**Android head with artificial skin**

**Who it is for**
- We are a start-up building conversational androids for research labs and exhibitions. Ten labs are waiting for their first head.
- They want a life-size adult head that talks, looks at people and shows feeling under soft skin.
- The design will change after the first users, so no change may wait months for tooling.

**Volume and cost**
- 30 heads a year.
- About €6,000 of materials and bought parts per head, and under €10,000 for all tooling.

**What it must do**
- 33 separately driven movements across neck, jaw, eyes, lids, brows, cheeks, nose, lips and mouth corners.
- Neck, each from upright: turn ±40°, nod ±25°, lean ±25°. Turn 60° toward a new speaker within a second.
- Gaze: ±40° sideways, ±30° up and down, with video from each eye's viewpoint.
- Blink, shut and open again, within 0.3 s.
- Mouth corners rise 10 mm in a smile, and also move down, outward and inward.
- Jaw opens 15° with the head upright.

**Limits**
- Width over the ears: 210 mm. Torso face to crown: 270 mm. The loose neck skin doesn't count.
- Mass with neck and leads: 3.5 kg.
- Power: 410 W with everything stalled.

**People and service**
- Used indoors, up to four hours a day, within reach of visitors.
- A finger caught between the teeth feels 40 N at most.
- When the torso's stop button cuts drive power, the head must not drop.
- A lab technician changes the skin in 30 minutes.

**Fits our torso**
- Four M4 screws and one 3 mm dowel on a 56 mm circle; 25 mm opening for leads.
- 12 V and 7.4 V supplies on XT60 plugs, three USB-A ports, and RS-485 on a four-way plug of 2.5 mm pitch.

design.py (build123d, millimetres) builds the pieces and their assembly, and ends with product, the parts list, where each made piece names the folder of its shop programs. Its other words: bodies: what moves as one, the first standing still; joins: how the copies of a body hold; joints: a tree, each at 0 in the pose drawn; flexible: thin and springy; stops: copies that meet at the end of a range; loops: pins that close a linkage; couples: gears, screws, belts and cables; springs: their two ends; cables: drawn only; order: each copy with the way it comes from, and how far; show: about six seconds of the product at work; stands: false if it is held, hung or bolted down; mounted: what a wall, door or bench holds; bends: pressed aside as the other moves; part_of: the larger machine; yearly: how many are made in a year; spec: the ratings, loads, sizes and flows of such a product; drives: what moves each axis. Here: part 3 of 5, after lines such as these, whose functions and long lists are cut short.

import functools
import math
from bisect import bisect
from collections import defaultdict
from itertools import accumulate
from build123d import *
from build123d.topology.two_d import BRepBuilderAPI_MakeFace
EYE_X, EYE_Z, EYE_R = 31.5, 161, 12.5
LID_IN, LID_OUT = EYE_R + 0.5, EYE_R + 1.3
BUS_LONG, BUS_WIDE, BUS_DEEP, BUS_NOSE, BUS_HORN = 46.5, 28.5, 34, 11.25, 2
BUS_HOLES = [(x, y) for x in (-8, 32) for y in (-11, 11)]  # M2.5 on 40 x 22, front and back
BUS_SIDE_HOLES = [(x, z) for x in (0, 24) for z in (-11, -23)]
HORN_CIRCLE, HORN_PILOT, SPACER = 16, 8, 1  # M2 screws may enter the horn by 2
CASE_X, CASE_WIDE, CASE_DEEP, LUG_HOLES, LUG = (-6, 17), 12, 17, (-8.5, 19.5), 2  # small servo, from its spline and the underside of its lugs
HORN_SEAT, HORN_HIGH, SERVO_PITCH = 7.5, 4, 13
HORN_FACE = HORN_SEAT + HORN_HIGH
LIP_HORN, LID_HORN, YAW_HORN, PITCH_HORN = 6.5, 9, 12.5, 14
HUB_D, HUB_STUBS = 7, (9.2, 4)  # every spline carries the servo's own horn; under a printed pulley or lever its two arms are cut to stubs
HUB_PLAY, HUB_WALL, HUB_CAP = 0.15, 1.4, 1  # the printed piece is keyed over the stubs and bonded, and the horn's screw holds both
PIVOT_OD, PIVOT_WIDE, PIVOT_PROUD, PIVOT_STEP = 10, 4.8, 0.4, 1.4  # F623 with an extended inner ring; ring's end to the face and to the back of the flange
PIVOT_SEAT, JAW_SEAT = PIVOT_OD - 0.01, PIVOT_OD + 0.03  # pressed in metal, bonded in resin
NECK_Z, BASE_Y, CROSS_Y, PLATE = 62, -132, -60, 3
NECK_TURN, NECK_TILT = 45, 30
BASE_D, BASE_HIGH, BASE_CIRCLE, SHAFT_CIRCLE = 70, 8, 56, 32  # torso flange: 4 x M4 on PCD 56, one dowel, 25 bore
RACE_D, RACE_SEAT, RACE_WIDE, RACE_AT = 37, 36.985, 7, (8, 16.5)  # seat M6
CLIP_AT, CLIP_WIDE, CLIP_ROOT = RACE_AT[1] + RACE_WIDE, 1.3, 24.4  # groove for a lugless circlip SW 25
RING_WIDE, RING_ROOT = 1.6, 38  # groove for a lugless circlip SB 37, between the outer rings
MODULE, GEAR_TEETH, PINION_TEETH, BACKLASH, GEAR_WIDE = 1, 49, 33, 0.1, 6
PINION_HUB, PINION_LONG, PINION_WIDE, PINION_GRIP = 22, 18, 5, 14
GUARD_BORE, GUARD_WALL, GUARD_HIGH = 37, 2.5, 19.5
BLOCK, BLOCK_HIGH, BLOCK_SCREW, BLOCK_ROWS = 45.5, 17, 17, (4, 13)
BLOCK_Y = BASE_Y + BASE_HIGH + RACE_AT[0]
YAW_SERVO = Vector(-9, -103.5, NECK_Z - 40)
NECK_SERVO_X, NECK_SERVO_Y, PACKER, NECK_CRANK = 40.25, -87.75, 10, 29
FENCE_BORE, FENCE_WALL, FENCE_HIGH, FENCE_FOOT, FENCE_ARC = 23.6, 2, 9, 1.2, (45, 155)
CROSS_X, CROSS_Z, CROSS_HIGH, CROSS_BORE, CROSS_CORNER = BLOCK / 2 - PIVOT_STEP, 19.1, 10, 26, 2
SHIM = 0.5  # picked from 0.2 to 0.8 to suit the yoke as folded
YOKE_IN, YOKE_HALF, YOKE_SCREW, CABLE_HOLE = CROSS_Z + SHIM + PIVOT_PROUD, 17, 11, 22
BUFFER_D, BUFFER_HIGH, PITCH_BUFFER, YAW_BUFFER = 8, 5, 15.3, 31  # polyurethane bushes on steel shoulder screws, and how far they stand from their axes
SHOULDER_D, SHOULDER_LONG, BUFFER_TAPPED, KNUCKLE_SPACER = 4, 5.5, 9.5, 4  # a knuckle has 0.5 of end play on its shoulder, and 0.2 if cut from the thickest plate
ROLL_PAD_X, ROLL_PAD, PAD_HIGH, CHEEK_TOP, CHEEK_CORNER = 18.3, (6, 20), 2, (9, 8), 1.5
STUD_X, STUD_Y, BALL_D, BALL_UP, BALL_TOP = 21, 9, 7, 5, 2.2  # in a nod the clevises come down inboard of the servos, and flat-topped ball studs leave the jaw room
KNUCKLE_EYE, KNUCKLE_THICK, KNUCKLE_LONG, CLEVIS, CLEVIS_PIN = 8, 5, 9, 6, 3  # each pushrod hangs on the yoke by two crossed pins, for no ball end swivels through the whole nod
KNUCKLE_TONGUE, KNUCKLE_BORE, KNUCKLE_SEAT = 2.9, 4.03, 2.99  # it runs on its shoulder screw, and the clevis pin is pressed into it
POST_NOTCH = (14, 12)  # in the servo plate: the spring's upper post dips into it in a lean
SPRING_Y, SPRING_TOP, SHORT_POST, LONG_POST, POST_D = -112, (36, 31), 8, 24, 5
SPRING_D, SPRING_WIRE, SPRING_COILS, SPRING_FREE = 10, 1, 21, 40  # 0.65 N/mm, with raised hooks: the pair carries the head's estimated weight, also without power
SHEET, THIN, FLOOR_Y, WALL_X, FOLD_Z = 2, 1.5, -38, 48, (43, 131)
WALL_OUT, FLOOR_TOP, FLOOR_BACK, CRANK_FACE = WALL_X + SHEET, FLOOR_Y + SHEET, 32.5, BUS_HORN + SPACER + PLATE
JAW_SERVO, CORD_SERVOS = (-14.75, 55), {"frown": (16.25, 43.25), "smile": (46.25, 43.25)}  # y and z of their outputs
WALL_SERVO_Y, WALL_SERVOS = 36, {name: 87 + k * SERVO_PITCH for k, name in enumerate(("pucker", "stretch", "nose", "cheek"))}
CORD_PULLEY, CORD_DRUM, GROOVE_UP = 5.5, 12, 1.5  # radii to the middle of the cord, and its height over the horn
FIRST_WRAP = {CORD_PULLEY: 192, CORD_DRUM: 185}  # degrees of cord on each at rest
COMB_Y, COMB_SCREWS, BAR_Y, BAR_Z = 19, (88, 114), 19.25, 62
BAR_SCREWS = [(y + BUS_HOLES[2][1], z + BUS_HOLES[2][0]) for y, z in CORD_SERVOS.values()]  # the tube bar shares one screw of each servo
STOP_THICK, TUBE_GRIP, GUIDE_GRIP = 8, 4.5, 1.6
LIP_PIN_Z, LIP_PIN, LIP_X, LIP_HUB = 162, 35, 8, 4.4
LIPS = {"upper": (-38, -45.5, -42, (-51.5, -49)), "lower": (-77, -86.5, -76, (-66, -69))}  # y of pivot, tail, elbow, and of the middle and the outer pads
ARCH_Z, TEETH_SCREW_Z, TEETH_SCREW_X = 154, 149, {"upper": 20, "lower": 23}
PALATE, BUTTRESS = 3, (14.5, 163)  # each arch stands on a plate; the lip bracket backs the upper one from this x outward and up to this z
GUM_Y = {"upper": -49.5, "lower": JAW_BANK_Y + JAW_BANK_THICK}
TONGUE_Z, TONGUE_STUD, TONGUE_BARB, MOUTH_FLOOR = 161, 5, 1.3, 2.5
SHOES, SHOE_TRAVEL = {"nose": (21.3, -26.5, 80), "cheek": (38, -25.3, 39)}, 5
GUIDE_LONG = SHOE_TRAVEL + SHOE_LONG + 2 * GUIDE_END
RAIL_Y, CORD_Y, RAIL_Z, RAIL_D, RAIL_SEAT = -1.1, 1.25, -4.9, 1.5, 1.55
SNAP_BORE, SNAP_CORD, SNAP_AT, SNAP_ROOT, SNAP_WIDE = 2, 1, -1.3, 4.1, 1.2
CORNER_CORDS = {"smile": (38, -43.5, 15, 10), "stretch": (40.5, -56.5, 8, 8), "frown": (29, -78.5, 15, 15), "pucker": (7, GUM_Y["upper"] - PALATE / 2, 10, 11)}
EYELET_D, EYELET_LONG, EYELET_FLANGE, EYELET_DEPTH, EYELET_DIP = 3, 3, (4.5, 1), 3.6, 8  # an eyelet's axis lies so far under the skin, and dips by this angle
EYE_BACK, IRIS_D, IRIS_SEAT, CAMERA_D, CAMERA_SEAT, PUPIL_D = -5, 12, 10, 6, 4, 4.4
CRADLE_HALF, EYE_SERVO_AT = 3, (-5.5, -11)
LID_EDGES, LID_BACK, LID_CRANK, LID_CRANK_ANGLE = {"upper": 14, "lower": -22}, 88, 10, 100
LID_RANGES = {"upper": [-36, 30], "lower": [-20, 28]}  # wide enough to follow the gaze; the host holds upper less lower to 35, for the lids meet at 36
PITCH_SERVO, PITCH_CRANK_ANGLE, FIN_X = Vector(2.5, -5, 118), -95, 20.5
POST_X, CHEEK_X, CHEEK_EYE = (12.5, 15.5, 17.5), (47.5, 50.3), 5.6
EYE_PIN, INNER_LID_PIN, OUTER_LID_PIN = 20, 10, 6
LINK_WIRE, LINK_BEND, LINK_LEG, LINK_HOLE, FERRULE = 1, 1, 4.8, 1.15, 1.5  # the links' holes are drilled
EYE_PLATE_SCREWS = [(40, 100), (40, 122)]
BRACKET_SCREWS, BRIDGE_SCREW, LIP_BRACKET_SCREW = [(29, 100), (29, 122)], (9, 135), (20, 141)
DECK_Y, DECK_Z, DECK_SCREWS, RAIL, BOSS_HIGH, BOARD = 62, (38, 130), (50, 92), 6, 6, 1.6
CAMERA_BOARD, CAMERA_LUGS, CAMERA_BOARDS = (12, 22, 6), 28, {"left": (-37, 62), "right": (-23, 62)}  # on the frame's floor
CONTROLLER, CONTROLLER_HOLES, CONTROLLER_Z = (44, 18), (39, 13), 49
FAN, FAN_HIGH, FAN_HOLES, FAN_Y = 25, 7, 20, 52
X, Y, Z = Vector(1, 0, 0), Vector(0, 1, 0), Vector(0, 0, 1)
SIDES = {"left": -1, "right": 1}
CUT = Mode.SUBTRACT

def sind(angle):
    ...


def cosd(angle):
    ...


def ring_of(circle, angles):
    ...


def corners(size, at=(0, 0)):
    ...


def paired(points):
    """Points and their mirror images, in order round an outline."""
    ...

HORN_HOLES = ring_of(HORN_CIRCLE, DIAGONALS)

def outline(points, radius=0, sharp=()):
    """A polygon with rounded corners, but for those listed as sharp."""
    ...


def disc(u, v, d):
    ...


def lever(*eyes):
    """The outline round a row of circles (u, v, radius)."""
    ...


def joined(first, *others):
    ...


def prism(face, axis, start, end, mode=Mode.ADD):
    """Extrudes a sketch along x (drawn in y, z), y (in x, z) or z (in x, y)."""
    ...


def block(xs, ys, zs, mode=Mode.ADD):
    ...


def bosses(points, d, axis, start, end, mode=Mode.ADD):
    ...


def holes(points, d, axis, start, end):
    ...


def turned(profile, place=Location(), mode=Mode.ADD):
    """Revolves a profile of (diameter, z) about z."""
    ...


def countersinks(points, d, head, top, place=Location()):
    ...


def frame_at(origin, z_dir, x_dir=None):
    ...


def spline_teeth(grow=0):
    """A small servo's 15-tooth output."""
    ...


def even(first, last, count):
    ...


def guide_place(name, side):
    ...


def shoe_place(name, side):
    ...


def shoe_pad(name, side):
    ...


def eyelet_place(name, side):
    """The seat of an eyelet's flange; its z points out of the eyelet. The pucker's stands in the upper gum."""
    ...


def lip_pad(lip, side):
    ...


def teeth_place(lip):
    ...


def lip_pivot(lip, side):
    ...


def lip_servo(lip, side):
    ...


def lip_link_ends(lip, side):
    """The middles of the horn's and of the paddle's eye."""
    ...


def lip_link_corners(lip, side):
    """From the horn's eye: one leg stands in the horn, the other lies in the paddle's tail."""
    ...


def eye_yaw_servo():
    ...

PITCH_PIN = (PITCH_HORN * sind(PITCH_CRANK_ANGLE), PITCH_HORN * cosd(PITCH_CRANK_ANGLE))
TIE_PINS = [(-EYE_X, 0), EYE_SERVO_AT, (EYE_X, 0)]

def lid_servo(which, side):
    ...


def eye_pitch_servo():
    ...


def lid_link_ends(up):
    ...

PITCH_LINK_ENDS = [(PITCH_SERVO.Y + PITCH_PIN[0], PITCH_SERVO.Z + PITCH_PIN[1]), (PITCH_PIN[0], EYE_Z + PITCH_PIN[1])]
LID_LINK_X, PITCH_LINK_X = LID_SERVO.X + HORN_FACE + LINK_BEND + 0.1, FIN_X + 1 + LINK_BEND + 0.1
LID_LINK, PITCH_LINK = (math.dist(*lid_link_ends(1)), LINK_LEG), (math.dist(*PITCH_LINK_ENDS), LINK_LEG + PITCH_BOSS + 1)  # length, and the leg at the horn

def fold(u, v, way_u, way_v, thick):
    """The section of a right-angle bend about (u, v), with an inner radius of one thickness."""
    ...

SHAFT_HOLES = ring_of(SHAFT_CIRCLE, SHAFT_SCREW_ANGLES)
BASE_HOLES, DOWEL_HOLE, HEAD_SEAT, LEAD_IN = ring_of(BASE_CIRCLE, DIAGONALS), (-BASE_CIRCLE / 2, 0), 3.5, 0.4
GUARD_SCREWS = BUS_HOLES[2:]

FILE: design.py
def make_pinion_guard():
    """Stands on the yaw servo's face and keeps fingers and leads out of the mesh."""
    half, outside = BUS_WIDE / 2 - 0.3, GUARD_BORE + 2 * GUARD_WALL
    with BuildPart() as part:
        bosses([(0, 0)], outside, "z", 0, GUARD_HIGH)
        prism(outline(corners((BUS_LONG - BUS_NOSE, 2 * half), ((BUS_LONG - BUS_NOSE) / 2, 0)), 2), "z", 0, PLATE)
        holes([(0, 0)], GUARD_BORE, "z", PLATE, GUARD_HIGH)
        holes([(0, 0)], PINION_HUB + 1.5, "z", 0, PLATE)
        block((-outside, outside), (half, outside), (0, GUARD_HIGH), CUT)
        holes(GUARD_SCREWS, 2.8, "z", 0, PLATE)
    return part.part


BLOCK_SIDE_HOLES = paired([(BLOCK_SCREW, BLOCK_HIGH / 2)])
BLOCK_REAR_HOLES = paired([(BLOCK_SCREW, z) for z in BLOCK_ROWS])
BLOCK_TAPPED = 8.5


def make_bearing_block():
    """Its z runs up the neck and its y to the nape."""
    with BuildPart() as part:
        prism(outline(corners((BLOCK, BLOCK))), "z", 0, BLOCK_HIGH)
        holes([(0, 0)], RING_ROOT, "z", RACE_WIDE, RACE_WIDE + RING_WIDE)
        seat = [(RACE_D + 2 * LEAD_IN, 0), (RACE_SEAT, LEAD_IN)]
        turned([(0, 0), *seat, *((d, BLOCK_HIGH - z) for d, z in seat[::-1]), (0, BLOCK_HIGH)], mode=CUT)
        for side in (-1, 1):
            holes(BLOCK_SIDE_HOLES, 3, "x", side * (BLOCK / 2 - BLOCK_TAPPED), side * BLOCK / 2)
        holes(BLOCK_REAR_HOLES, 3, "y", BLOCK / 2 - BLOCK_TAPPED, BLOCK / 2)
    return part.part


def make_yoke_cheek():
    """Its square top meets the roll pad sooner the further the head nods, so that a diagonal lean ends on rubber too."""
    high = CROSS_Y - BLOCK_Y
    with BuildPart() as part:
        prism(joined(outline(paired([(BLOCK / 2, 0), (BLOCK / 2, BLOCK_HIGH), (9, 34)]), 2), outline(paired([(13, 20), (8, high), (CHEEK_TOP[0], high + CHEEK_TOP[1])]), CHEEK_CORNER)), "z", 0, PLATE)
        holes([(0, high)], PIVOT_SEAT, "z", 0, PLATE)
        countersinks(BLOCK_SIDE_HOLES, 3.4, 6.8, PLATE)
    return part.part


def neck_servo(side):
    return frame_at((side * NECK_SERVO_X, NECK_SERVO_Y, NECK_Z - BLOCK / 2 + PACKER + BUS_DEEP), Z, -Y)


NECK_SERVO_HOLES = [(NECK_SERVO_X + v, NECK_SERVO_Y - u) for u, v in BUS_HOLES]
YAW_SERVO_HOLES = [(YAW_SERVO.X + u, YAW_SERVO.Y - w) for u, w in BUS_SIDE_HOLES]


def make_servo_plate():
    """Seen from the nape."""
    low, high = NECK_SERVO_Y + BUS_NOSE - BUS_LONG, NECK_SERVO_Y + BUS_NOSE + 1
    notch = [(NECK_SERVO_X + u * POST_NOTCH[0] / 2, high - v * POST_NOTCH[1]) for u, v in ((1, 0), (1, 1), (-1, 1), (-1, 0))]
    with BuildPart() as part:
        prism(outline(paired([(26, BLOCK_Y - 1.5), (26, low), (55.5, low), (55.5, high), *notch]), 2), "z", 0, PLATE)
        holes(paired(NECK_SERVO_HOLES) + [(-x, y) for x, y in YAW_SERVO_HOLES], 2.7, "z", 0, PLATE)
        holes(paired([(NECK_SERVO_X, SPRING_Y)]), 4, "z", 0, PLATE)
        countersinks([(x, BLOCK_Y + y) for x, y in BLOCK_REAR_HOLES], 3.4, 6.8, PLATE)
    return part.part


def make_servo_packer():
    middle = (BUS_LONG / 2 - BUS_NOSE, 0)
    with BuildPart() as part:
        prism(outline(corners((BUS_LONG, BUS_WIDE), middle), 3), "z", 0, PACKER)
        prism(outline(corners((48, 16), (5, 0)), 5), "z", 0, PACKER, CUT)  # open toward the head, for the servo's lead
        holes(BUS_HOLES, 2.9, "z", 0, PACKER)
    return part.part


def make_crank_guard(side):
    """Lies on a neck servo's face; its round fence keeps the throat's skin off the turning crank."""
    with BuildPart() as part:
        prism(outline(corners((BUS_LONG, BUS_WIDE), (BUS_LONG / 2 - BUS_NOSE, 0)), 3), "z", 0, FENCE_FOOT)
        foot = [(FENCE_BORE / 2, 0), (FENCE_BORE / 2 + FENCE_WALL, 0)]
        section = Plane.XZ * outline(foot + [(r, FENCE_HIGH) for r, _ in foot[::-1]], 0.9, foot)
        revolve(Rot(0, 0, min(side * a for a in FENCE_ARC)) * section, Axis.Z, FENCE_ARC[1] - FENCE_ARC[0])
        holes([(0, 0)], 21.2, "z", 0, FENCE_FOOT)
        holes(GUARD_SCREWS, 2.8, "z", 0, FENCE_FOOT)
    return part.part


def make_neck_cross():
    with BuildPart() as part:
        prism(outline(corners((2 * CROSS_X, 2 * CROSS_Z)), CROSS_CORNER), "z", -CROSS_HIGH / 2, CROSS_HIGH / 2)
        holes([(0, 0)], CROSS_BORE, "z", -CROSS_HIGH, CROSS_HIGH)
        for axis in "xy":
            holes([(0, 0)], 3, axis, -30, 30)
        for side in (-1, 1):
            holes(paired([(PITCH_BUFFER, 0)]), 3, "x", side * (CROSS_X - BUFFER_TAPPED), side * CROSS_X)
    return part.part


YOKE_TOP = FLOOR_Y - CROSS_Y
YOKE_FOLD = (YOKE_TOP - 2 * PLATE, YOKE_IN - PLATE)  # y and z where its bends end


def yoke_leg(front):
    top = YOKE_FOLD[0]
    root = paired([(YOKE_HALF, top)])
    if front:
        edge = outline(paired([(8, -8.5), (10, 3), (STUD_X + 4.5, STUD_Y - 4.5), (STUD_X + 4.5, top)]), 3.5)
        return edge.cut(disc(0, 0, PIVOT_SEAT), *(disc(*p, 3) for p in paired([(STUD_X, STUD_Y)]))).face()
    return outline(paired([(8, -8.5), (YOKE_HALF, 8), root[0]]), 3.5, root).cut(disc(0, 0, PIVOT_SEAT)).face()


def yoke_top():
    cuts = [disc(0, 0, CABLE_HOLE)] + [disc(*p, 3) for p in corners((2 * YOKE_SCREW,) * 2)] + [outline(corners([size + 1.6 for size in ROLL_PAD], p), 1) for p in paired([(ROLL_PAD_X, 0)])]
    return outline(corners((2 * YOKE_HALF, 2 * YOKE_FOLD[1]))).cut(*cuts).face()


def make_upper_yoke():
    """Its origin is the middle of the cross."""
    with BuildPart() as part:
        prism(yoke_top(), "y", YOKE_TOP - PLATE, YOKE_TOP)
        for side in (-1, 1):
            prism(fold(YOKE_FOLD[0], side * YOKE_FOLD[1], 1, side, PLATE), "x", -YOKE_HALF, YOKE_HALF)
            prism(yoke_leg(side > 0), "z", side * YOKE_IN, side * (YOKE_IN + PLATE))
    return part.part


def rod_ends(side):
    return [Vector(side * (NECK_SERVO_X - NECK_CRANK), NECK_SERVO_Y, neck_servo(side).position.Z + CRANK_FACE + BALL_UP),
            Vector(side * STUD_X, CROSS_Y + STUD_Y, NECK_Z + YOKE_IN + PLATE + KNUCKLE_SPACER + KNUCKLE_THICK / 2)]


def clevis_pin(side):
    low, high = rod_ends(side)
    return high + Vector(low.X - high.X, low.Y - high.Y).normalized() * KNUCKLE_LONG


def make_rod_knuckle():
    """Swings on a shoulder screw in the yoke; the pushrod's clevis swings across that, on the pin in its tongue."""
    with BuildPart() as part:
        prism(joined(disc(0, 0, KNUCKLE_EYE), outline(corners((KNUCKLE_LONG + CLEVIS / 2, KNUCKLE_TONGUE), ((KNUCKLE_LONG + CLEVIS / 2) / 2, 0)), 0.5)), "z", 0, KNUCKLE_THICK)
        holes([(0, 0)], KNUCKLE_BORE, "z", 0, KNUCKLE_THICK)
        holes([(KNUCKLE_LONG, KNUCKLE_THICK / 2)], KNUCKLE_SEAT, "y", -CLEVIS, CLEVIS)
    return part.part


def spring_ends(side):
    return [Vector(side * NECK_SERVO_X, SPRING_Y + 4.1, NECK_Z - BLOCK / 2 - PLATE - LONG_POST), Vector(side * SPRING_TOP[0], FLOOR_Y - SHORT_POST - 1, SPRING_TOP[1])]


SPRING_FITTED = (spring_ends(1)[1] - spring_ends(1)[0]).length


def make_neck_spring():
    return make_ring(SPRING_D - 2 * SPRING_WIRE, SPRING_D, SPRING_FITTED)


# ---------------------------------------------------------------- bought parts
def make_ring(bore, outside, high, start=0):
    with BuildPart() as part:
        turned([(bore, start), (outside, start), (outside, start + high), (bore, start + high)])
    return part.part

HEADS = {"ISO4762": {2: (3.8, 2, 1.5), 2.5: (4.5, 2.5, 2), 3: (5.5, 3, 2.5)}, "ISO7380": {2.5: (4.7, 1.4, 1.5), 3: (5.7, 1.65, 2)}, "ISO10642": {2.5: (5.6, 1.55, 1.5), 3: (6.72, 1.86, 2)},
         "ISO7045": {2: (4, 1.6, 0)}, "TAPPING": {2.2: (4.2, 1.8, 0), 2.9: (5.5, 2.4, 0)}}  # across, high, key


def screw_sizes(name):
    standard, size = name.split()
    return standard, *map(float, size.lstrip("M").split("x"))


def drive_recess(top, key, deep):
    if key:
        prism(outline(ring_of(key / cosd(30), range(0, 360, 60))), "z", top - deep, top, CUT)
    else:
        prism(joined(outline(corners((2.2, 0.5))), outline(corners((0.5, 2.2)))), "z", top - deep, top, CUT)


def make_screw(name):
    standard, d, length = screw_sizes(name)
    head, high, key = HEADS[standard][d]
    tip = [(0.2 * d, -length), (d, 0.8 * d - length)] if standard == "TAPPING" else [(0.76 * d, -length), (d, 0.12 * d - length)]
    crown = {"ISO4762": [(d, 0), (head, 0), (head, 0.9 * high), (0.92 * head, high)], "ISO10642": [(d, -high), (head, 0)],
             "ISO7380": [(d, 0), (head, 0), (head, 0.25), (0.8 * head, 1), (0.45 * head, high)]}.get(standard, [(d, 0), (head, 0), (head, 0.55 * high), (0.65 * head, high)])
    with BuildPart() as part:
        turned([(0, -length), *tip, *crown, (0, crown[-1][1])])
        drive_recess(crown[-1][1], key, 0.55 * high)
    return part.part


def make_shoulder_screw(thread, reach, d, long, key):
    with BuildPart() as part:
        turned([(0, -reach), (thread, -reach), (thread, 0), (d, 0), (d, long), (d + 2, long), (d + 2, long + 1.6), (0, long + 1.6)])
        drive_recess(long + 1.6, key, 1.1)
    return part.part


def make_pin(d, long):
    with BuildPart() as part:
        turned([(0, 0), (d - 0.3, 0), (d, 0.2), (d, long - 0.2), (d - 0.3, long), (0, long)])
    return part.part


def make_eyelet():
    flange, high = EYELET_FLANGE
    with BuildPart() as part:
        turned([(1, -EYELET_LONG), (EYELET_D, -EYELET_LONG), (EYELET_D, 0), (flange, 0), (flange, high), (1, high)])
        fillet(part.edges().group_by(Axis.Z)[-1], 0.8)
    return part.part


def make_o_ring():
    with BuildPart() as part:
        Torus((SNAP_BORE + SNAP_CORD) / 2, SNAP_CORD / 2)
    return part.part


def make_pad():
    with BuildPart() as part:
        prism(outline(corners(ROLL_PAD), 1), "z", -PAD_HIGH, 0)
    return part.part


def make_camera_board():
    wide, long, high = CAMERA_BOARD
    with BuildPart() as part:
        prism(outline(corners((wide, long)), 1), "z", 0, high)
        prism(lever((0, -CAMERA_LUGS / 2, 2.5), (0, CAMERA_LUGS / 2, 2.5)), "z", 0, LUG)
        holes([(0, end * CAMERA_LUGS / 2) for end in (-1, 1)], 2.3, "z", 0, LUG)
        for size, y in (((4.2, 2.2), -7), ((10, 4.6), 6)):  # keyed sockets for the camera's and the USB lead
            prism(outline(corners(size, (0, y))), "z", high - 3, high, CUT)
    return part.part


def make_bus_servo():
    with BuildPart() as part:
        prism(outline(corners((BUS_LONG, BUS_WIDE), (BUS_LONG / 2 - BUS_NOSE, 0)), 2.5), "z", -BUS_DEEP, 0)
        holes([(0, 0)], 20.7, "z", -2.1, 0)
        holes(BUS_HOLES, 2.5, "z", -5, 0)
        holes(BUS_HOLES, 2.5, "z", -BUS_DEEP, 5 - BUS_DEEP)
        for side in (-1, 1):
            holes(BUS_SIDE_HOLES, 2.5, "y", side * (BUS_WIDE / 2 - 4), side * BUS_WIDE / 2)
            block((12 + side * 3, 12 + side * 7), (-6, 6), (-BUS_DEEP, 2 - BUS_DEEP), CUT)  # two keyed bus sockets
    return part.part


def make_bus_horn():
    with BuildPart() as part:
        turned([(0, -2), (20.5, -2), (20.5, BUS_HORN), (HORN_PILOT, BUS_HORN), (HORN_PILOT, BUS_HORN + 2), (0, BUS_HORN + 2)])
        holes(HORN_HOLES, 2, "z", BUS_HORN - 3, BUS_HORN)
    return part.part


def make_small_servo():
    middle = (sum(CASE_X) / 2, 0)
    with BuildPart() as part:
        prism(outline(corners((CASE_X[1] - CASE_X[0], CASE_WIDE), middle), 1), "z", -CASE_DEEP, 4.5)
        prism(outline(corners((32, CASE_WIDE), middle), 1), "z", 0, LUG)
        prism(joined(disc(0, 0, 11.5), disc(6, 0, 5.5)), "z", 4.5, 7)
        holes([(x, 0) for x in LUG_HOLES], 2.3, "z", 0, LUG)
        holes([(0, 0)], 4.1, "z", 4, 7)
    return part.part


def make_servo_spline():
    with BuildPart() as part:
        bosses([(0, 0)], 4, "z", 4.05, 7.1)
        prism(spline_teeth(), "z", 7.1, HORN_FACE - 1)
        holes([(0, 0)], 2, "z", 5.5, HORN_FACE)
    return part.part


def make_horn(arm, eyes=(), hole=LINK_HOLE, thick=2):
    with BuildPart() as part:
        bosses([(0, 0)], HUB_D, "z", 0, HORN_HIGH)
        prism(arm, "z", HORN_HIGH - thick, HORN_HIGH)
        prism(spline_teeth(0.04), "z", 0, HORN_HIGH - 1, CUT)
        holes([(0, 0)], 2.2, "z", 0, HORN_HIGH)
        holes(eyes, hole, "z", 0, HORN_HIGH)
    return part.part


def make_arm(radius, hole=LINK_HOLE, thick=2):
    return make_horn(lever((0, 0, 3.2), (radius, 0, hole / 2 + 1.2)), [(radius, 0)], hole, thick)


def make_snap_ring(bore, outside, thick):
    with BuildPart() as part:
        turned([(bore, 0), (outside, 0), (outside, thick), (bore, thick)])
        block((-2, 2), (-outside, 0), (0, thick), CUT)
    return part.part


def make_bush(bore, *steps):
    """Steps of (diameter, from, to) round a plain bore."""
    with BuildPart() as part:
        turned([(bore, steps[0][1]), *((d, z) for d, *ends in steps for z in ends), (bore, steps[-1][2])])
    return part.part


def make_snap_bushing():
    with BuildPart() as part:
        turned([(19.5, 1.2), (24.5, 1.2), (24.5, 0), (CABLE_HOLE - 0.2, 0), (CABLE_HOLE - 0.2, -5.1), (CABLE_HOLE + 0.8, -5.1), (CABLE_HOLE - 0.8, -6.6), (19.5, -6.6)])
        with Locations((0, 0, -4)), PolarLocations(CABLE_HOLE / 2, 8):
            Box(6, 1.5, 8, mode=CUT)
    return part.part


def make_lock_nut():
    with BuildPart() as part:
        prism(outline(ring_of(5.5 / cosd(30), range(0, 360, 60))), "z", 0, 2.4)
        turned([(0, 2.4), (5.2, 2.4), (4.4, 4), (0, 4)])
        holes([(0, 0)], 3, "z", 0, 4)
    return part.part


def make_rod_ball():
    with BuildPart() as part:
        Sphere(BALL_D / 2)
        holes([(0, 0)], BALL_D, "z", BALL_TOP, BALL_D)
        turned([(0, -BALL_UP - PLATE), (3, -BALL_UP - PLATE), (3, -BALL_UP), (5.5, -BALL_UP), (5.5, 0.4 - BALL_UP), (3.2, 1 - BALL_UP), (3.2, 0), (0, 0)])
        drive_recess(BALL_TOP, 2.5, 2)
    return part.part


def make_pushrod():
    long = (clevis_pin(1) - rod_ends(1)[0]).length
    with BuildPart() as part:
        bosses([(0, 0)], BALL_D + 3, "z", -1.5, 1.5)
        turned([(0, 4.4), (2.8, 4.4), (4.6, 8), (4.6, 14), (3, 14), (3, long - 13), (5, long - 13), (5, long - 8), (0, long - 8)], Rot(0, 90, 0))
        prism(joined(disc(long, 0, CLEVIS), outline(corners((8, CLEVIS), (long - 4, 0)))), "y", -CLEVIS / 2, CLEVIS / 2)
        block((long - 5, long + CLEVIS), (-CLEVIS / 4 - 0.05, CLEVIS / 4 + 0.05), (-CLEVIS, CLEVIS), CUT)
        holes([(long, 0)], CLEVIS_PIN + 0.04, "y", -CLEVIS, CLEVIS)
        Sphere(BALL_D / 2 + 0.05, mode=CUT)
    return part.part


def make_spring_post(d, flats, eye, reach):
    with BuildPart() as part:
        turned([(0, -reach), (d, -reach), (d, 0), (POST_D, 0), (POST_D, eye + 2.5), (0, eye + 2.5)])
        prism(outline(ring_of(flats / cosd(30), range(0, 360, 60))), "z", 0, 2)
        holes([(0, eye)], 2, "y", -3, 3)
    return part.part


def make_fan():
    with BuildPart() as part:
        prism(outline(corners((FAN, FAN)), 2), "z", 0, FAN_HIGH)
        turned([(12, 0), (FAN - 2, 0), (FAN - 2, FAN_HIGH), (12, FAN_HIGH)], mode=CUT)
        with Locations((0, 0, FAN_HIGH / 2)), PolarLocations(8.6, 7):
            Box(6.8, 5, 0.6, rotation=(40, 0, 0))
        holes(corners((FAN_HOLES,) * 2), 2.6, "z", 0, FAN_HIGH)
    return part.part


def make_controller():
    with BuildPart() as part:
        prism(outline(corners(CONTROLLER), 1), "z", 0, BOARD)
        holes(corners(CONTROLLER_HOLES), 2.4, "z", 0, BOARD)
        for size, at, high in (((7, 7), (0, 0), 1), ((7, 8), (-19, 0), 3), ((10, 4), (9, 5.5), 5), ((10, 4), (9, -5.5), 5)):  # chip, USB and two I2C sockets
            prism(outline(corners(size, at)), "z", BOARD, BOARD + high)
    return part.part


def xt60_section(grow=0):
    """XT60: 16 x 8, keyed by two bevels."""
    w, h = 8 + grow, 4 + grow
    return outline([(-w, -h), (w - 2.5, -h), (w, 2.5 - h), (w, h - 2.5), (w - 2.5, h), (-w, h)], 0.4)


def make_power_plug():
    with BuildPart() as part:
        prism(xt60_section(), "x", 0, 16)
        prism(xt60_section(0.6), "x", 0, 1.4)  # the collar that the cap seats on
        prism(xt60_section(-0.9), "x", 8, 16, CUT)
        bosses(paired([(3.6, 0)]), 3.5, "x", 8, 15)
        for side in (-1, 1):
            block((1.5, 7), (-6, 4), (side * 3.6, side * 4), CUT)
    return part.part


def make_plug_cap():
    with BuildPart() as part:
        loft([Plane.YZ.offset(x) * xt60_section(grow) for x, grow in ((0, -0.2), (-9, -1))])
        holes(paired([(3.4, 0)]), 4.2, "x", -9, -2)
        for side in (-1, 1):
            for x in (-2, -4, -6):  # grip grooves
                block((x - 0.4, x + 0.4), (-5.5, 4), (side * (3.45 + 0.09 * x), side * 4), CUT)
    return part.part


def make_usb_grip():
    with BuildPart() as part:
        loft([Plane.YZ.offset(x) * outline(corners(size), 2.5) for x, size in ((0, (16, 8.5)), (-18, (16, 8.5)), (-24, (8, 7.5)))], ruled=True)
        ribs_out = [p for k in range(4) for p in ((7 - 0.3 * k, 24 + 2.5 * k), (7 - 0.3 * k, 25.6 + 2.5 * k), (5.2, 25.6 + 2.5 * k), (5.2, 26.5 + 2.5 * k))]
        turned([(0, 24), *ribs_out, (0, 34)], Rot(0, -90, 0))
    return part.part


def make_usb_shell():
    """USB type A: 12 x 4.5."""
    with BuildPart() as part:
        prism(outline(corners((12, 4.5)), 0.5), "x", 0, 13)
        block((3, 13), (-5.7, 5.7), (0, 1.95), CUT)
        for side in (-1, 1):
            block((6, 8), (side * 1.8, side * 4.3), (0, 3), CUT)
    return part.part


def make_signal_plug():
    """JST XH, four ways at 2.5."""
    with BuildPart() as part:
        block((0, 9), (-6, 6), (-2.2, 2.2))
        block((0, 1.2), (-6.8, 6.8), (-2.2, 3))
        for y in even(-3.75, 3.75, 3):
            block((3.5, 6.5), (y - 0.6, y + 0.6), (1.2, 3), CUT)
            block((7, 9), (y - 0.5, y + 0.5), (-0.5, 0.5), CUT)
    return part.part


def make_flag():
    with BuildPart() as part:
        prism(joined(disc(0, 0, 4.9), outline(corners((20, 0.4), (-11, 0)))), "x", -5, 5)
        holes([(0, 0)], 4.3, "x", -5, 5)
    return part.part


def make_eye_camera():
    with BuildPart() as part:
        turned([(0, 0), (CAMERA_D, 0), (CAMERA_D, IRIS_SEAT - CAMERA_SEAT), (PUPIL_D, IRIS_SEAT - CAMERA_SEAT), (PUPIL_D, 8.2), (0, 8.4)])
    return part.part


# ---------------------------------------------------------------- putting it together
PLACES, BODIES, GROUPS = defaultdict(list), defaultdict(list), defaultdict(list)
JOINS, JOINTS, DRIVES, LOOPS, COUPLES, STOPS, SPRINGS, MOVES_SKIN = ([] for _ in range(8))
SCREWS = {"Cap screw M2x4": "ISO4762 M2x4", "Cap screw M2x6": "ISO4762 M2x6", "Cap screw M2x10": "ISO4762 M2x10", "Cap screw M2x16": "ISO4762 M2x16",
          "Cap screw M2.5x6": "ISO4762 M2.5x6", "Cap screw M2.5x16": "ISO4762 M2.5x16", "Cap screw M3x8": "ISO4762 M3x8", "Cap screw M3x10": "ISO4762 M3x10",
          "Button screw M2.5x5": "ISO7380 M2.5x5", "Countersunk screw M2.5x6": "ISO10642 M2.5x6",
          "Button screw M2.5x8": "ISO7380 M2.5x8", "Button screw M3x6": "ISO7380 M3x6", "Button screw M3x10": "ISO7380 M3x10",
          "Countersunk screw M2.5x5": "ISO10642 M2.5x5", "Countersunk screw M3x8": "ISO10642 M3x8", "Pan screw M2x5": "ISO7045 M2x5", "Pan screw M2x6": "ISO7045 M2x6",
          "Tapping screw 2.2x6.5": "TAPPING 2.2x6.5", "Tapping screw 2.2x9.5": "TAPPING 2.2x9.5", "Tapping screw 2.2x13": "TAPPING 2.2x13", "Tapping screw 2.9x9.5": "TAPPING 2.9x9.5"}
TORQUE = {"Bus servo": (0.82, 4.1), "Fast bus servo": (0.6, 3), "Face servo": (0.13, 0.4), "Eye servo": (0.07, 0.2)}  # N m, lasting and at stall
# All eight bus servos run in current-based position control (operating mode 5) with the PWM limit at 100 %, so that the current limit caps their torque and leaves
# their speed. Mode and limit are stored in each servo with its bus address, and the host reads both back before it switches the torque on;
# a new or reset servo has neither address nor torque, and stays limp.
JAW_LIMIT, CORD_LIMIT, NECK_LIMIT = 1.2, 0.3, 0.95
CORNER_SPEED = 55  # mm of cord a second


def fit(piece, body, place=Location()):
    PLACES[piece].append(place)
    BODIES[body].append(f"{piece}-{len(PLACES[piece])}")
    return BODIES[body][-1]


def put(group, copies, way=None, travel=25, **how):
    GROUPS[group].append({"put": [copies] if isinstance(copies, str) else list(copies), **({"from": way, "travel": travel} if way is not None else {}), **how})
    return copies


def point(place, *local):
    return (place * Pos(*local)).position


def heading(place, way=Z):
    return point(place, way) - place.position


def screw_in(group, piece, body, points, way, clear=4):
    return put(group, [fit(piece, body, frame_at(p, way)) for p in points], way, screw_sizes(SCREWS[piece])[2] + clear)


def hinge(name, on, at, axis, span=None, moves=None, **more):
    JOINTS.append({"name": name, "type": "hinge", "on": on, "moves": moves or name, "at": at, "axis": axis, **({"range": span} if span else {}), **more})


def drive(joint, servo, ratio, speed, limit=math.inf, **more):
    """ratio: the joint's torque or force for each N m of the servo."""
    rated, peak = (min(torque, limit) for torque in TORQUE[servo[0].rpartition("-")[0]])
    DRIVES.append({"joint": joint, "by": servo, "rated": round(rated * ratio, 2), "peak": round(peak * ratio, 2), "speed": speed, **more})


def small_servo(group, kind, on, moves, place, path, screw="Tapping screw 2.2x6.5", lugs=LUG_HOLES, from_behind=False):
    """Screws a small servo into its window; gives its case and its spline, whose place the horn settles."""
    servo = put(group, [fit(kind, on, place), fit(f"{kind} spline", moves, place)], path=path)
    screw_in(group, screw, on, [point(place, x, 0, 0 if from_behind else LUG) for x in lugs], heading(place) * (-1 if from_behind else 1))
    return servo


def horn_on(group, piece, body, servo, place, toward, printed=False):
    """A printed piece goes on with the servo's own horn bonded into it."""
    turn, way = frame_at(place.position, heading(place), toward), heading(place)
    kind, _, number = servo[1].rpartition("-")
    PLACES[kind][int(number) - 1] = turn
    horn = fit(piece, body, turn * Pos(0, 0, HORN_SEAT))
    if printed:
        JOINS.append([put(f"{body} hub", horn), put(f"{body} hub", fit("Hub horn", body, turn * Pos(0, 0, HORN_SEAT)), -way, 6), "glue"])
    put(group, f"@{body} hub" if printed else horn, way, 6)
    screw_in(group, "Pan screw M2x6" if printed else "Pan screw M2x5", body, [point(place, 0, 0, HORN_FACE + HUB_CAP * printed)], way)
    return horn


def bus_servo(on, moves, place, toward, kind="Bus servo"):
    turn = frame_at(place.position, heading(place), toward)
    return [fit(kind, on, place), fit(f"{kind} horn", moves, turn)], turn * Pos(0, 0, BUS_HORN)


def bolt_to_horn(group, piece, body, seat, screw, grip):
    copy = put(group, fit(piece, body, seat), heading(seat), 22)
    screw_in(group, screw, body, [point(seat, *p, grip) for p in HORN_HOLES], heading(seat))
    return copy


def crank_on(group, piece, body, seat):
    put(group, fit("Horn spacer", body, seat), heading(seat), 10)
    return bolt_to_horn(group, piece, body, seat * Pos(0, 0, SPACER), "Cap screw M2x6", PLATE)


def set_in(group, piece, body, holder, points, way, join, travel=8):
    """Nuts, bushes and rings that stay in or on their holder."""
    JOINS.extend([copy, holder, join] for copy in put(group, [fit(piece, body, frame_at(p, way)) for p in points], way, travel))


def pivot_bearing(group, housing, outer_body, inner_body, at, way, join="press"):
    """Goes in along way, flange last; at is the inner ring's end beside the flange."""
    place = frame_at(at, way)
    rings = put(group, [fit("Pivot bearing outer", outer_body, place), fit("Pivot bearing inner", inner_body, place)], -way, 6)
    JOINS.append([rings[0], housing, join])
    return rings


def ring_in(group, body, holder, place):
    ring = put(group, fit("O-ring", body, place * Pos(0, 0, SNAP_AT)), heading(place), 6)
    JOINS.append([ring, holder, "snap"])
    return ring


def stud_in(group, body, ring, place, piece="Skin stud"):
    stud = put(group, fit(piece, body, place), heading(place), 6)
    JOINS.append([stud, ring, "snap"])
    return stud


def eyelets_in(group, body, holder, name):
    for side in (-1, 1):
        place = eyelet_place(name, side)
        set_in(group, "Cord eyelet", body, holder, [place.position], heading(place), "glue", EYELET_LONG + 1)


def wire_link(group, piece, name, horn, driven, ends, x, side, leg=LINK_LEG):
    """Goes in from the temple's side; a keeper is pushed on each leg, and pulls off again."""
    a, b = (Vector(side * x, *end) for end in ends)
    along = (b - a).normalized()
    link = put(group, fit(piece, name, frame_at(a, along.cross(X * side), along)), X * side, leg + 1)
    keepers = [fit("Link keeper", name, frame_at(end - X * side * long, X * side)) for end, long in ((a, leg), (b, LINK_LEG))]
    put(group, keepers, path=[X * -side * (FERRULE + 0.2), Vector(0, math.copysign(4, a.Y), -3), X * side * 20])
    JOINS.extend([keeper, link, "press"] for keeper in keepers)
    hinge(name, horn, a, X)
    LOOPS.append({"between": [name, driven], "at": b, "axis": X})


def buffer_on(body, place):
    bush = put("head", fit("Buffer", body, place), heading(place), 10)
    put("head", fit("Shoulder screw", body, place), heading(place), 12)
    return bush


def build_neck():
    base = frame_at((0, BASE_Y, NECK_Z), Y, X)
    shaft, cross = base * Pos(0, 0, BASE_HIGH), Vector(0, CROSS_Y, NECK_Z)
    put("head", fit("Neck base", "base", base))
    gear = put("head", fit("Neck shaft", "base", shaft), Y)
    screw_in("head", "Cap screw M3x10", "base", [point(base, *p, HEAD_SEAT) for p in SHAFT_HOLES], -Y)
    yaw_buffer = buffer_on("base", shaft * Pos(0, -YAW_BUFFER))
    housing = put("yaw bearings", fit("Bearing block", "neck", shaft * Pos(0, 0, RACE_AT[0])))
    set_in("yaw bearings", "Bore ring", "neck", housing, [point(shaft, 0, 0, RACE_AT[0] + RACE_WIDE)], Y, "snap", 15)
    for z, way in zip(RACE_AT, (-Y, Y)):
        outer, _ = put("yaw bearings", [fit(f"Yaw bearing {ring}", body, shaft * Pos(0, 0, z)) for ring, body in (("outer", "neck"), ("inner", "base"))], way)
        JOINS.append([outer, housing, "press"])
        if way.Y < 0:
            put("yaw bearings", fit("Race spacer", "base", shaft * Pos(0, 0, z + RACE_WIDE)), Y)
    put("head", "@yaw bearings", Y, 35)
    set_in("head", "Shaft ring", "base", gear, [point(shaft, 0, 0, CLIP_AT)], Y, "snap")
    nape = NECK_Z - BLOCK / 2
    put("head", fit("Servo plate", "neck", frame_at((0, 0, nape), -Z, -X)), -Z)
    screw_in("head", "Countersunk screw M3x8", "neck", [(x, BLOCK_Y + y, nape - PLATE) for x, y in BLOCK_REAR_HOLES], -Z)

    yoke = put("cross joint", fit("Upper yoke", "head", Pos(cross)))
    put("cross joint", fit("Neck cross", "cross", frame_at(cross, Y, X)), -Y)
    for group, side in (("rear roll pivot", -1), ("front roll pivot", 1)):  # each shim is tacked to its bearing, and goes in with it from outside
        end = cross + Z * side * (CROSS_Z + SHIM + PIVOT_WIDE)
        _, inner = pivot_bearing(group, yoke, "head", "cross", end, Z * -side)
        set_in(group, "Shim", "cross", inner, [cross + Z * side * (CROSS_Z + SHIM)], Z * -side, "glue")
        put("cross joint", f"@{group}", Z * side, 8)
        screw_in("cross joint", "Button screw M3x10", "cross", [end], Z * side)
    cheeks = {}
    for hand, side in SIDES.items():
        cheek = cheeks[side] = put(f"{hand} cheek", fit("Yoke cheek", "neck", frame_at((side * BLOCK / 2, BLOCK_Y, NECK_Z), X * side, Z * -side)))
        pivot_bearing(f"{hand} cheek", cheek, "neck", "cross", cross + X * side * CROSS_X, X * side)
        put("head", f"@{hand} cheek", X * side, 40)
        screw_in("head", "Countersunk screw M3x8", "neck", [(side * (BLOCK / 2 + PLATE), BLOCK_Y + y, NECK_Z + z) for z, y in BLOCK_SIDE_HOLES], X * side)
        if side < 0:
            put("head", "@cross joint", Y, 30)
        screw_in("head", "Button screw M3x10", "cross", [cross + X * side * (CROSS_X + PIVOT_WIDE)], X * side)
        for end in (-1, 1):
            buffer = buffer_on("cross", frame_at(cross + Vector(side * CROSS_X, 0, end * PITCH_BUFFER), X * side))
            STOPS.append({"joint": "neck pitch", "at": end * NECK_TILT, "between": [buffer, cheek]})
    # The host holds the roll to 30 less a third of the pitch. Beyond that every lean ends on rubber before hard parts meet: the pads at a roll of 30, or of 23 at full pitch.
    # The pushrods reach all of these angles, and their balls swivel by 23 degrees at most.
    hinge("neck pitch", "neck", cross, X, [-NECK_TILT, NECK_TILT], "cross")
    hinge("neck roll", "cross", cross, Z, [-NECK_TILT, NECK_TILT], "head")

    pair = {}
    for hand, side in SIDES.items():
        put("head", fit("Servo packer", "neck", neck_servo(side) * Pos(0, 0, -BUS_DEEP - PACKER)), X * side, 35)
        pair[side] = bus_servo("neck", f"{hand} neck crank", neck_servo(side), X * -side)
        put("head", pair[side][0], X * side, 35)  # the throat's skin hangs loose over servo, packer and crank guard, which push it aside in a deep nod or lean
        screw_in("head", "Cap screw M2.5x16", "neck", [(side * x, y, nape - PLATE) for x, y in NECK_SERVO_HOLES], -Z)

    ratio = GEAR_TEETH / PINION_TEETH
    mesh = (1 + ratio) * math.degrees(math.atan2(NECK_Z - YAW_SERVO.Z, YAW_SERVO.X)) + 180 - 180 / PINION_TEETH
    yaw = frame_at(YAW_SERVO, -Y, X)
    servo, seat = bus_servo("neck", "yaw pinion", yaw, (cosd(mesh), 0, -sind(mesh)))
    put("yaw drive", servo)
    put("yaw drive", fit("Pinion guard", "neck", yaw), -Y)
    screw_in("yaw drive", "Cap screw M2.5x6", "neck", [point(yaw, *p, PLATE) for p in GUARD_SCREWS], -Y)
    pinion = bolt_to_horn("yaw drive", "Yaw pinion", "yaw pinion", seat, "Cap screw M2x16", PINION_GRIP)
    put("head", "@yaw drive", Vector(YAW_SERVO.X, 0, YAW_SERVO.Z - NECK_Z).normalized(), 40)
    screw_in("head", "Cap screw M2.5x6", "neck", [(*p, nape) for p in YAW_SERVO_HOLES], Z, 70)
    hinge("neck yaw", "base", (0, BLOCK_Y + BLOCK_HIGH / 2, NECK_Z), Y, [-NECK_TURN, NECK_TURN], "neck")
    STOPS.extend({"joint": "neck yaw", "at": -side * NECK_TURN, "between": [yaw_buffer, pair[side][0][0]]} for side in (-1, 1))
    hinge("yaw pinion", "neck", YAW_SERVO, Y)
    COUPLES.append({"follows": "yaw pinion", "drive": "neck yaw", "ratio": ratio, "between": [pinion, gear]})
    drive("neck yaw", servo, 0.97 * ratio, 90, NECK_LIMIT)

    for (hand, side), joint, other in zip(SIDES.items(), ("neck pitch", "neck roll"), ("neck roll", "neck pitch")):
        place, crank, rod, (servo, seat) = neck_servo(side), f"{hand} neck crank", f"{hand} pushrod", pair[side]
        put("head", fit(f"Crank guard {hand}", "neck", place), Z)
        screw_in("head", "Button screw M2.5x5", "neck", [point(place, *p, FENCE_FOOT) for p in GUARD_SCREWS], Z)
        crank_on("head", "Neck crank", crank, seat)
        low, high = rod_ends(side)
        along = (high - low).normalized()
        knuckle, across, pin, foot = f"{hand} knuckle", Z.cross(along).normalized(), clevis_pin(side), high - Z * KNUCKLE_THICK / 2
        put(rod, [fit("Pushrod", rod, frame_at(low, (pin - low).cross(across), pin - low)), fit("Rod ball", crank, Pos(low))])
        tongue = put(rod, fit("Rod knuckle", knuckle, frame_at(foot, Z, pin - high)), (high - pin).normalized(), 10)
        set_in(rod, "Clevis pin", knuckle, tongue, [pin - across * CLEVIS / 2], across, "press")
        put("head", fit("Knuckle spacer", "head", frame_at(foot, -Z)), Z)
        put("head", f"@{rod}", Z)
        put("head", fit("Shoulder screw", "head", Pos(foot)), Z)
        hinge(crank, "neck", place.position, Z)
        hinge(knuckle, "head", high, Z)
        hinge(rod, knuckle, pin, across)
        LOOPS.append({"between": [rod, crank], "type": "ball", "at": low, "axis": Z})
        arm = abs((high - cross).cross(along).dot(X if side < 0 else Z))
        drive(joint, servo, 2 * 0.9 * arm / (NECK_CRANK * along.Y), 90, NECK_LIMIT, **{"with": other})
        put("head", fit("Long spring post", "neck", frame_at((side * NECK_SERVO_X, SPRING_Y, nape - PLATE), -Z, Y)), -Z)
    return cheeks


def build_eyes():
    eyes, foot = Pos(0, 0, EYE_Z), FLOOR_TOP + SHEET
    bar_y = HORN_FACE - CRADLE_HALF - LUG
    cradle = put("cradle", fit("Eye cradle", "eye cradle", eyes))
    hinge("eye pitch", "head", (0, 0, EYE_Z), X, [-40, 40], "eye cradle")
    place = eyes * eye_yaw_servo()
    servo = small_servo("cradle", "Eye servo", "eye cradle", "eye yaw horn", place, [Y * -12], from_behind=True)
    pins = [Vector(x, bar_y, EYE_Z + z - YAW_HORN) for x, z in TIE_PINS]
    horn_on("cradle", "Yaw horn", "eye yaw horn", servo, place, -Z)
    drive("eye yaw", servo, 1, 200)
    for hand, side in SIDES.items():
        body, centre = f"{hand} eye", Pos(side * EYE_X, 0, EYE_Z)
        ball = put(body, fit("Eyeball", body, centre))
        JOINS.append([put(body, fit("Eye camera", body, centre * Pos(0, 0, CAMERA_SEAT)), Z), ball, "glue"])
        JOINS.append([put(body, fit("Iris bezel", body, centre), Z), ball, "glue"])
        set_in(body, "Insert M2x3", body, ball, [pins[1 + side]], Y, "glue", 4)
        put("cradle", f"@{body}", Z)
        JOINS.append([put("cradle", fit("Eye pin", body, centre * frame_at((0, -EYE_PIN / 2, 0), Y)), Y), ball, "glue"])
        hinge("eye yaw" if side < 0 else body, "eye cradle", centre.position, Y, [-45, 45] if side < 0 else None, body)
    put("cradle", fit("Tie bar", "tie bar", frame_at((0, bar_y + 0.15 + THIN, EYE_Z - YAW_HORN), -Y, X)), Y)
    put("cradle", [fit("Tie screw", body, frame_at(pin, Y)) for body, pin in zip(("left eye", "eye yaw horn", "right eye"), pins)], Y)
    hinge("eye yaw horn", "eye cradle", place.position, Y)
    hinge("tie bar", "left eye", pins[0], Y)
    LOOPS.extend({"between": ["tie bar", body], "at": pin, "axis": Y} for body, pin in zip(("eye yaw horn", "right eye"), pins[1:]))

    plate = put("eye module", fit("Eye plate", "head", frame_at((0, foot, 0), -Y, X)))
    set_in("eye module", "Clinch nut", "head", plate, [(x, foot, z) for x, z in paired(EYE_PLATE_SCREWS)], Y, "press")
    put("eye module", "@upper mouth", -Y)
    screw_in("eye module", "Tapping screw 2.9x9.5", "head", [(x, foot, z) for x, z in paired([LIP_BRACKET_SCREW])], Y)
    put("bridge", fit("Eye bridge", "head"))
    servo = small_servo("bridge", "Eye servo", "head", "eye pitch horn", eye_pitch_servo(), [Y * 20])
    horn_on("bridge", "Pitch horn", "eye pitch horn", servo, eye_pitch_servo(), (0, *PITCH_PIN), True)
    hinge("eye pitch horn", "head", PITCH_SERVO, X)
    drive("eye pitch", servo, 1, 200)
    put("eye module", "@bridge", Y)
    screw_in("eye module", "Tapping screw 2.9x9.5", "head", [(x, FLOOR_TOP, z) for x, z in paired([BRIDGE_SCREW])], -Y)
    put("eye module", "@cradle", Y, 45)
    wire_link("eye module", "Pitch link", "eye pitch link", "eye pitch horn", "eye cradle", PITCH_LINK_ENDS, PITCH_LINK_X, 1, PITCH_LINK[1])
    brackets = {}
    for hand, side in SIDES.items():
        group = f"{hand} lid drives"
        brackets[side] = put(group, fit(f"Lid bracket {hand}", "head"))
        for which, up in (("lower", -1), ("upper", 1)):
            lid, place = f"{hand} {which} lid", lid_servo(which, side)
            servo = small_servo(group, "Eye servo", "head", f"{lid} horn", place, [Y * 30])
            horn_on(group, "Lid horn", f"{lid} horn", servo, place, Y * up)
            hinge(f"{lid} horn", "head", place.position, X)
            drive(lid, servo, 0.9 * LID_CRANK / LID_HORN, 400)
        put("eye module", f"@{group}", path=[Y * 2, X * side * 40])
    screw_in("eye module", "Tapping screw 2.9x9.5", "head", [(x, FLOOR_TOP, z) for x, z in paired(BRACKET_SCREWS)], -Y)
    # Interlock: the lids follow the gaze. The host holds each lid's opening to 36 degrees, counted from the eyes' pitch, and an upper lid's also to 65 less the eyes' yaw;
    # it moves the lids so far before it lets the eyes move on. The upper lids then stay clear of the tie bar, and the lower ones of the cradle.
    for hand, side in SIDES.items():
        for which, up in (("upper", 1), ("lower", -1)):
            lid = f"{hand} {which} lid"
            shell = fit(f"{which.title()} lid {hand}", lid, Pos(side * EYE_X, 0, EYE_Z))
            put("eye module", shell, Vector(0, 0.3 * up, 1).normalized())  # the skin's margin is later buttoned over its bead, with peelable silicone adhesive
            hinge(lid, "head", (side * EYE_X, 0, EYE_Z), X, LID_RANGES[which])
        JOINS.append([put("eye module", fit("Inner lid pin", "eye cradle", frame_at((side * (EYE_X - LID_IN), 0, EYE_Z), X * -side)), path=[X * -side * 11, Z * 15]), cradle, "glue"])
        JOINS.append([put("eye module", fit("Outer lid pin", "head", frame_at((side * (CHEEK_X[1] - OUTER_LID_PIN), 0, EYE_Z), X * side)), X * side), brackets[side], "glue"])
        for which, up in (("upper", 1), ("lower", -1)):
            lid = f"{hand} {which} lid"
            wire_link("eye module", "Lid link", f"{lid} link", f"{lid} horn", lid, lid_link_ends(up), LID_LINK_X, side)


def build_lips(lip, group, holder, servo_group, on):
    up = 1 if lip == "upper" else -1
    pivot, tail, _, _ = LIPS[lip]
    for hand, side in (("left", -1), ("middle", 0), ("right", 1)):
        name, place, out = f"{hand} {lip} lip", lip_servo(lip, side), side or 1
        servo = small_servo(servo_group, "Face servo", on, f"{name} horn", place, [Y * -24], **({"screw": "Cap screw M2x4"} if up > 0 else {"lugs": LUG_HOLES[1:]}))
        paddle = put(name, fit(f"{lip.title()} lip paddle {hand}", name, lip_pivot(lip, side)))
        stud = stud_in(name, name, ring_in(name, name, paddle, lip_pad(lip, side)), lip_pad(lip, side), "Lip stud")
        MOVES_SKIN.extend([paddle, stud] * (up > 0))
        pin, eye = lip_link_ends(lip, side)
        first, *_, last = (pin + corner for corner in lip_link_corners(lip, side))
        link = put(name, fit(f"{lip.title()} lip link {hand}", f"{name} link", Pos(pin)), X * out, 8)
        set_in(name, "Ferrule", f"{name} link", link, [last + X * out * FERRULE], X * -out, "crimp")  # on the bench: paddle and link are one spare part
        put(group, f"@{name}", path=[Y * -10, Z * 25])
        horn_on(f"{lip} lip horns", "Lip horn", f"{name} horn", servo, place, X * out)
        set_in(f"{lip} lip horns", "Link keeper", f"{name} link", link, [first + Y * FERRULE], -Y, "press", 4)
        hinge(name, on, lip_pivot(lip, side).position, X * -up, [-5, 14])  # about 1.5 shut and 4.5 open at the lip
        hinge(f"{name} horn", on, place.position, Y)
        JOINTS.append({"name": f"{name} link", "type": "ball", "on": f"{name} horn", "moves": f"{name} link", "at": pin, "axis": (eye - pin).normalized()})
        LOOPS.append({"between": [f"{name} link", name], "type": "ball", "at": eye, "axis": X})  # the play of its eyes lets the link lean the 1 degree that it needs
        drive(name, servo, 0.9 * (pivot - tail) / LIP_HORN, 240)
    JOINS.append([put(group, fit("Lip pin", on, frame_at((-LIP_PIN / 2, pivot, LIP_PIN_Z), X)), X, 45), holder, "glue"])
    arch = f"{lip} arch"
    teeth = put(arch, fit(f"{lip.title()} teeth", on, teeth_place(lip)))
    if up > 0:
        eyelets_in(arch, on, teeth, "pucker")
    else:
        JOINS.append([put(arch, fit("Tongue", on, teeth_place(lip) * Pos(0, TONGUE_Z - ARCH_Z, MOUTH_FLOOR)), Y), teeth, "snap"])
    put(group, f"@{arch}", Y * -up)
    screw_in(group, "Tapping screw 2.2x9.5", on, [(side * TEETH_SCREW_X[lip], GUM_Y[lip] - PALATE * up, TEETH_SCREW_Z) for side in (-1, 1)], Y * -up)

def build_shoe(name, hand, side, shell):
    body, place = f"{hand} {name}", guide_place(name, side)
    kit = f"{body} guide"
    guide = put(kit, fit("Guide 5", "head", place))
    shoe = put(kit, fit("Shoe", body, shoe_place(name, side)), heading(place))
    put(kit, fit("Guide pin 5", "head", place * frame_at((-GUIDE_LONG / 2, RAIL_Y, RAIL_Z), X)), heading(place, X), GUIDE_LONG + 2)
    put("face", f"@{kit}", heading(place), 12)
    stud_in("face", body, ring_in("face", body, shoe, shoe_pad(name, side)), shoe_pad(name, side))
    JOINS.append([guide, shell, "glue"])  # the pocket's ends shut the pin in
    JOINTS.append({"name": body, "type": "slide", "on": "head", "moves": body, "at": point(shoe_place(name, side), 0, RAIL_Y, RAIL_Z),
                   "axis": heading(place, X), "range": [0, SHOE_TRAVEL]})
    STOPS.extend({"joint": body, "at": end, "between": [shoe, guide]} for end in (0, SHOE_TRAVEL))


CORD_ENDS = {}  # each cord's way from its knot round its pulley: points and directions


def cord_rest(radius, wire, mid, share=1):
    """The way to a pulley's knot at rest, or to a share of the wrap. The cord runs off toward wire, on the side mid."""
    return mid * cosd(share * FIRST_WRAP[radius]) - wire * sind(share * FIRST_WRAP[radius])


def winding(name, length):
    """The degrees by which a pulley or drum winds a length of its cord."""
    return round(math.degrees(length / (CORD_DRUM if name in CORD_SERVOS else CORD_PULLEY)))


def cord_drive(name, hand, servo, place, radius, wire, mid, height, **more):
    joint, horn = f"{hand} {name}", f"{hand} {name} horn"
    if name in SHOES:
        hinge(horn, "head", place.position, wire.cross(mid))
        COUPLES.append({"follows": horn, "drive": joint, "ratio": math.degrees(1 / radius), "cable": True})
        drive(joint, servo, 0.7 * 1000 / radius, 50)
    else:  # the corner floats in the skin and has no guide, so the axis is the pulley's own
        *_, draw, give = CORNER_CORDS[name]
        hinge(joint, "head", place.position, wire.cross(mid), [-winding(name, give), winding(name, draw)], horn)
        drive(joint, servo, 1, winding(name, CORNER_SPEED), **more)
    spokes = [cord_rest(radius, wire, mid, share) for share in even(1, 0, math.ceil(FIRST_WRAP[radius] / 45))]
    CORD_ENDS[name, SIDES[hand]] = [["head" if k else horn, point(place, 0, 0, height + GROOVE_UP) + spoke * radius, mid.cross(wire).cross(spoke)] for k, spoke in enumerate(spokes)]


def build_light_cords(hand, side):
    places = {name: frame_at((side * (WALL_X - LUG), WALL_SERVO_Y, z), X * side, Y) for name, z in WALL_SERVOS.items()}
    servos = {name: put("frame", [fit("Face servo", "head", place), fit("Face servo spline", f"{hand} {name} horn", place)], X * -side, 12) for name, place in places.items()}
    for u in LUG_HOLES:  # the screws go in from outside, through wall and lugs
        middle = (side * (WALL_X - LUG), WALL_SERVO_Y + u, sum(WALL_SERVOS.values()) / 4)
        put("frame", fit("Nut strip", "head", frame_at(middle, X * -side, Z * math.copysign(1, side * u))), X * -side, 20)
        screw_in("frame", "Cap screw M2x6", "head", [(side * WALL_OUT, WALL_SERVO_Y + u, z) for z in WALL_SERVOS.values()], X * side)
    for name, place in places.items():
        horn_on("frame", "Cord pulley", f"{hand} {name} horn", servos[name], place, cord_rest(CORD_PULLEY, -Y, -Z), True)
        cord_drive(name, hand, servos[name], place, CORD_PULLEY, -Y, -Z, HORN_FACE)
    put("frame", fit("Tube comb", "head", frame_at((side * WALL_OUT, COMB_Y, sum(COMB_SCREWS) / 2), X * side, Z * side)), X * side)
    screw_in("frame", "Cap screw M2x10", "head", [(side * (WALL_OUT + STOP_THICK), COMB_Y, z) for z in COMB_SCREWS], X * side)


def build_strong_cords(hand, side):
    for name, (y, z) in CORD_SERVOS.items():
        place, horn = frame_at((side * WALL_X, y, z), X * side, Z), f"{hand} {name} horn"
        servo, seat = bus_servo("head", horn, place, cord_rest(CORD_DRUM, Z, -Y), "Fast bus servo")
        wall_servo(servo, place)
        crank_on("frame", "Cord drum", horn, seat)
        cord_drive(name, hand, servo, place, CORD_DRUM, Z, -Y, CRANK_FACE, limit=CORD_LIMIT)
    put("frame", fit("Tube bar", "head", frame_at((side * WALL_OUT, BAR_Y, BAR_Z), X * side, Y * side)), X * side)
    screw_in("frame", "Button screw M2.5x8", "head", [(side * (WALL_OUT + PLATE), *p) for p in BAR_SCREWS], X * side)


def wall_servo(servo, place):
    put("frame", servo, path=[heading(place) * -6, Z * -70])
    heads = [point(place, *p, SHEET) for p in BUS_HOLES]
    screw_in("frame", "Countersunk screw M2.5x5", "head", [p for p in heads if (round(p.Y, 2), round(p.Z, 2)) not in BAR_SCREWS], heading(place))
